We run dicing saws that cut ferrite, glass and ceramic plates into small parts, and our blades wear out every few shifts. We need our own supply of a hubless dicing blade: a thin abrasive ring that the saw clamps between two flanges.

1. Volume: 120,000 blades a year.
2. Work: plates up to 0.8 mm thick, cut right through and 0.075 mm into the backing tape. Keep 0.3 mm between the flange and the plate.
3. Kerf: no wider than 0.20 mm, with straight walls.
4. Edge quality: chips along the cut no larger than 0.05 mm.
5. Mounting: the pilot is 40 mm g6 (39.975 to 39.991 mm). The flanges are 53 mm across and grip on flat lands at a mean radius of 26 mm, with 1,200 N. The guard takes blades up to 58 mm across.
6. Speed: 20,000 to 30,000 rpm, with a twofold margin on the blade's strength at top speed, even if it is not clamped.
7. Drive: the spindle gives up to 2.4 kW. The blade must not slip at full power.
8. Coolant: deionised water at 20 to 25 °C, at least 1 l/min. Nothing may come off the blade that stains the work, apart from normal wear.
9. Height sensing: the saw finds the rim optically.
10. Cost: this is a mid-priced consumable. Cost matters, but a broken plate costs more than a blade.

The maker is an abrasive-tool firm with turning, grinding, plating, sintering, laser cutting, lapping, ovens and standard presses for plastics and thermosets. Its suppliers cover powders, resins, sheet metal, fasteners and packaging.

# The design

## How far the rim must reach

The blade must stand out from the flange by the plate, the cut into the tape and the clearance: 0.8 + 0.075 + 0.3 = 1.175 mm. The flange radius is 26.5 mm, so a blade under 55.35 mm across cannot do the job even when new.

Too much reach is also a fault. The exposed ring is a thin cantilever whose side stiffness goes with (thickness / reach)³. For a resin blade I hold to the trade's usual limit of ten times the thickness. Reach and thickness must therefore be chosen together.

| Option | Reach beyond the flange | Result |
|---|---|---|
| 0.12 mm thick | 1.2 mm allowed | Leaves 0.025 mm for truing and wear |
| **0.15 mm thick, 56 mm across** | 1.5 mm, exactly ten times | Leaves 0.325 mm before truing |
| 0.15 mm thick, 58 mm across | 2.5 mm, 16.7 times | About a fifth of the side stiffness |
| 0.20 mm thick | 2.0 mm allowed | The blade alone fills the 0.20 mm kerf |

I take 56 mm by 0.15 mm. The thickness is held to ±0.002 mm, because any error goes straight into the kerf.

The rim is square, with no bevel. The grains are the cutting edges, and a bevel would copy its slope into the kerf.

## What should hold the grains

Ferrite, glass and ceramic are hard and brittle, so the abrasive is diamond. The choice is the bond.

| Bond | For | Against |
|---|---|---|
| Electroformed nickel | Stiff, very thin | Holds blunt grains, which push and chip brittle work |
| Sintered metal | Long life | The same fault, and it needs more dressing |
| **Phenolic resin** | Lets blunt grains go and exposes fresh ones | Wears faster, less stiff |

Chipping costs the user more than blade wear, so resin wins. The compound by volume is:

- 25% friable diamond of 9 µm
- 55% phenolic novolac with its hardener
- 10% silicon carbide of 3 µm
- 5% chromium oxide of 1 µm
- 5% graphite of 5 µm

The diamond is small against the 0.05 mm chip limit. The graphite lubricates. At 5% it does not assure electrical conduction, which is acceptable because the saw senses height optically.

The volume shares and densities give 2.28 g/cm³. The ring's volume is π × (28² − 20²) × 0.15 = 181 mm³, so it weighs 0.41 g and holds about 0.8 carat of diamond.

## One material, or a core with an abrasive rim

Only the ring outside the flange can ever cut. That is (28² − 26.5²) / (28² − 20²) = 21% of the area. A steel core with an abrasive rim would save much of the diamond.

It loses because steel and compound wear at different rates under a lap. At 0.15 mm thick the two would hardly finish flush, and the flange lands need flat faces. It also adds a joint to a part that spins at 30,000 rpm. I make the whole ring of compound and accept the unused diamond.

## Centring and driving a ring without a key

The bore is 40 mm H7, that is 40.000 to 40.025 mm. On the g6 pilot this leaves 0.009 to 0.050 mm of play on the diameter, so the blade slides on without force.

At the loosest fit the ring sits 0.025 mm off centre. The unbalanced force at top speed is 0.41 g × 0.025 mm × (3,142 rad/s)² = 0.1 N, which is harmless. The first dressing trues the rim.

Drive is by friction:

- **Spindle torque:** 2,400 W / 2,094 rad/s = 1.15 N m, at full power and 20,000 rpm.
- **Grip:** 1,200 N × 0.15 friction × 2 faces × 0.026 m = 9.4 N m, about eight times as much.
- **Shear in the ring at the flange edge:** 1.15 / (2π × 0.0265² × 0.00015) = 1.7 MPa.

A keyway or drive holes would add nothing to this grip. They would raise the stress at the bore, where it is already highest, so the bore stays a plain circle.

## Holding together at 30,000 rpm

The rim runs at 3,142 rad/s × 0.028 m = 88 m/s. The highest hoop stress in a free ring is at the bore:

σ = ρω²/4 × (3.3 × 0.028² + 0.7 × 0.020²) = 16 MPa, taking Poisson's ratio as 0.3.

I estimate the compound's tensile strength at 45 MPa, still to be tested. That gives a margin of 2.8 in sound material. A meld line would be weaker, so the moulding below is gated to leave none.

## Keeping the resin cool

If the full 2.4 kW went into 1 l/min of water, the water would warm by 2,400 / (4,186 × 0.0167) = 34 °C, to about 59 °C. The bond's limit is 150 °C. The grain tips run hotter than the water, so the blade must never cut dry.

## From powder to a 0.15 mm ring

| Piece | Material | Process | What it asks of the shape |
|---|---|---|---|
| Blade, 1 off | Phenolic (bakelite) filled with diamond | Moulded hot through a disc gate, post-cured, bore ground out, then lapped on sides, bore and rim | Flat sides, plain cylinders, no raised marks |

The compound is 45% solids and flows poorly. From one gate at the rim it would travel half the mean circumference, π × 48 / 2 = 75 mm, and two flow fronts would meet opposite the gate in a meld line. At an estimated 60 to 80% of bulk strength the meld would bear 27 to 36 MPa against 16 MPa, a margin of 1.7 to 2.2, which may miss the twofold one.

I therefore transfer mould the blank through a disc gate that fills the bore. A single front runs 28 mm outward from the centre, and no meld forms. In a 0.2 mm cavity that is 140 times the wall; in a 1.2 mm cavity it is 23 times. I make the blank 1.2 mm thick and lap 0.525 mm from each side.

The alternative is to level powder in a ring mould and hot-press it close to size. It wastes far less compound and has no flow fronts. It needs a powder press for thin rings, which the standard presses are not. At this volume such a press deserves its own study.

The sprue is ground off the gate disc first, so that the blank lies flat. The post-cure runs for about ten hours at 180 °C between flat plates. It comes before lapping, so that the resin finishes moving while the blank is still thick.

All finishing is abrasive, because diamond would ruin turning and milling tools and a cutting laser would char the bond. The gate disc is ground out of the bore after the post-cure and scrapped. Silicon carbide laps wear back the bond without having to cut the diamond. Bore and rim are finished last and kept concentric. The faces stay bare, since a coating would bury the grit.

## Buying and mounting

Only powders, resin and packaging are bought. The blade itself needs no assembly. On the saw:

1. Wipe the pilot and both lands.
2. Slide the ring against the rear land.
3. Fit the front flange and tighten the nut.
4. Close the guard, turn on the water and run up without load.
5. Dress the rim, set the height and measure a trial kerf.

## Check against the brief

| Need | Verdict |
|---|---|
| 1. 120,000 a year | To be tested: lapping capacity decides it |
| 2. 0.8 mm plate | Met when new: 1.5 mm reach, less 0.025 mm of truing for pilot play, cuts 1.10 mm |
| 3. Kerf 0.20 mm | To be tested; I expect 0.16 to 0.17 mm |
| 4. Chips 0.05 mm | To be tested |
| 5. Mounting | Met: 0.009 to 0.050 mm of play; 56 mm fits the 58 mm guard |
| 6. Twofold strength margin | To be tested: an estimated 2.8, since the disc gate leaves no meld line |
| 7. No slip at 2.4 kW | Met at the assumed friction of 0.15: 9.4 against 1.15 N m |
| 8. Water, no staining | Bulk water stays near 59 °C at most; staining to be tested |
| 9. Optical sensing | Met: a plain round rim, and no conduction needed |
| 10. Mid-priced | Not costed |

The weak spots are my own trade-offs:

- **Untested strength.** The margin of 2.8 rests on my estimate of 45 MPa for the moulded compound. A spin test must settle this before release.
- **Waste.** Seven eighths of the blank's thickness, diamond included, is lapped away, and the disc from the gate doubles the compound per blade. Of π × 28² × 1.2 = 2,956 mm³ moulded, 181 mm³ or 6% is left in the blade: about 13 carats of diamond go in for 0.8 carat kept. This is the main threat to the cost. Whether the short flow from the disc gate lets a thinner blank fill is still to be checked.
- **Short wear depth.** On 0.8 mm plates the rim can lose only about 0.3 mm after truing. The blade must then move to thinner work or be scrapped.

design.py (build123d, millimetres) builds the pieces and their assembly, and ends with product, the parts list, where each made piece names the folder of its shop programs. Its other words: bodies: what moves as one, the first standing still; order: each copy with the way it comes from, and how far; show: about six seconds of the product at work; stands: false if it is held, hung or bolted down; spins: how it spins; part_of: the larger machine; yearly: how many are made in a year; spec: the ratings, loads, sizes and flows of such a product.

FILE: design.py
from build123d import *


OUTSIDE_D = 56
BORE_D = 40  # H7, ring blade standard: slips over the pilot of the saw's blade flange
BORE_TOL = 0.025  # H7: all of it above the nominal size
THICKNESS = 0.15  # lapped to +-0.002
RATED_RPM = 30000  # under water, between flanges of 53 or more that clamp with 1200 N or more

# Abrasive compound of concentration 100 (4.4 carats a cm3): per cent by volume and g/cm3
COMPOUND = {
    "friable synthetic diamond, 9 um": (25, 3.52),
    "phenolic novolac with 9% hexamine": (55, 1.28),
    "silicon carbide, 3 um": (10, 3.21),
    "chromium oxide, 1 um": (5, 5.22),
    "graphite, 5 um": (5, 2.25),
}
MATERIAL = "bakelite"


def make_blade():
    """Shape 1A8: abrasive throughout, with a square rim whose grains do the cutting."""
    with BuildPart() as blade:
        with BuildSketch():
            Circle(OUTSIDE_D / 2)
            Circle(BORE_D / 2, mode=Mode.SUBTRACT)
        extrude(amount=THICKNESS)
    return blade.part


if __name__ == "__main__":
    assembly = Compound(children=[
        Location((0, 0, 0)) * make_blade(),  # Blade-1
    ])

product = {
    "name": "Resin bond diamond dicing blade",
    "yearly": 120000,
    "part_of": "dicing saw",
    "stands": False,
    # The finish is the bare, matt, lapped composite with its grit exposed
    "pieces": {"Blade": {"folder": "blade", "material": MATERIAL, "finish": "#21171b plastic",
                         "per_cent_by_volume": {name: share for name, (share, _) in COMPOUND.items()}}},
    "bodies": {"blade": ["Blade-1"]},
    "order": [{"put": ["Blade-1"]}],
    "spins": {"axis": [0, 0, 1], "at": [0, 0, 0]},
    "show": [{"move": {"spin": 2160}, "seconds": 6, "steady": True}],
    "spec": {
        "size": [OUTSIDE_D, OUTSIDE_D, THICKNESS],
        "mates": [["Blade-1", "ring blade"]],
        "wetted": ["Blade-1"],
        "meets": ["deionised water"],
        "range_c": [20, 150],  # from the cooling water to the bond's limit
        "rpm": RATED_RPM,
    },
}
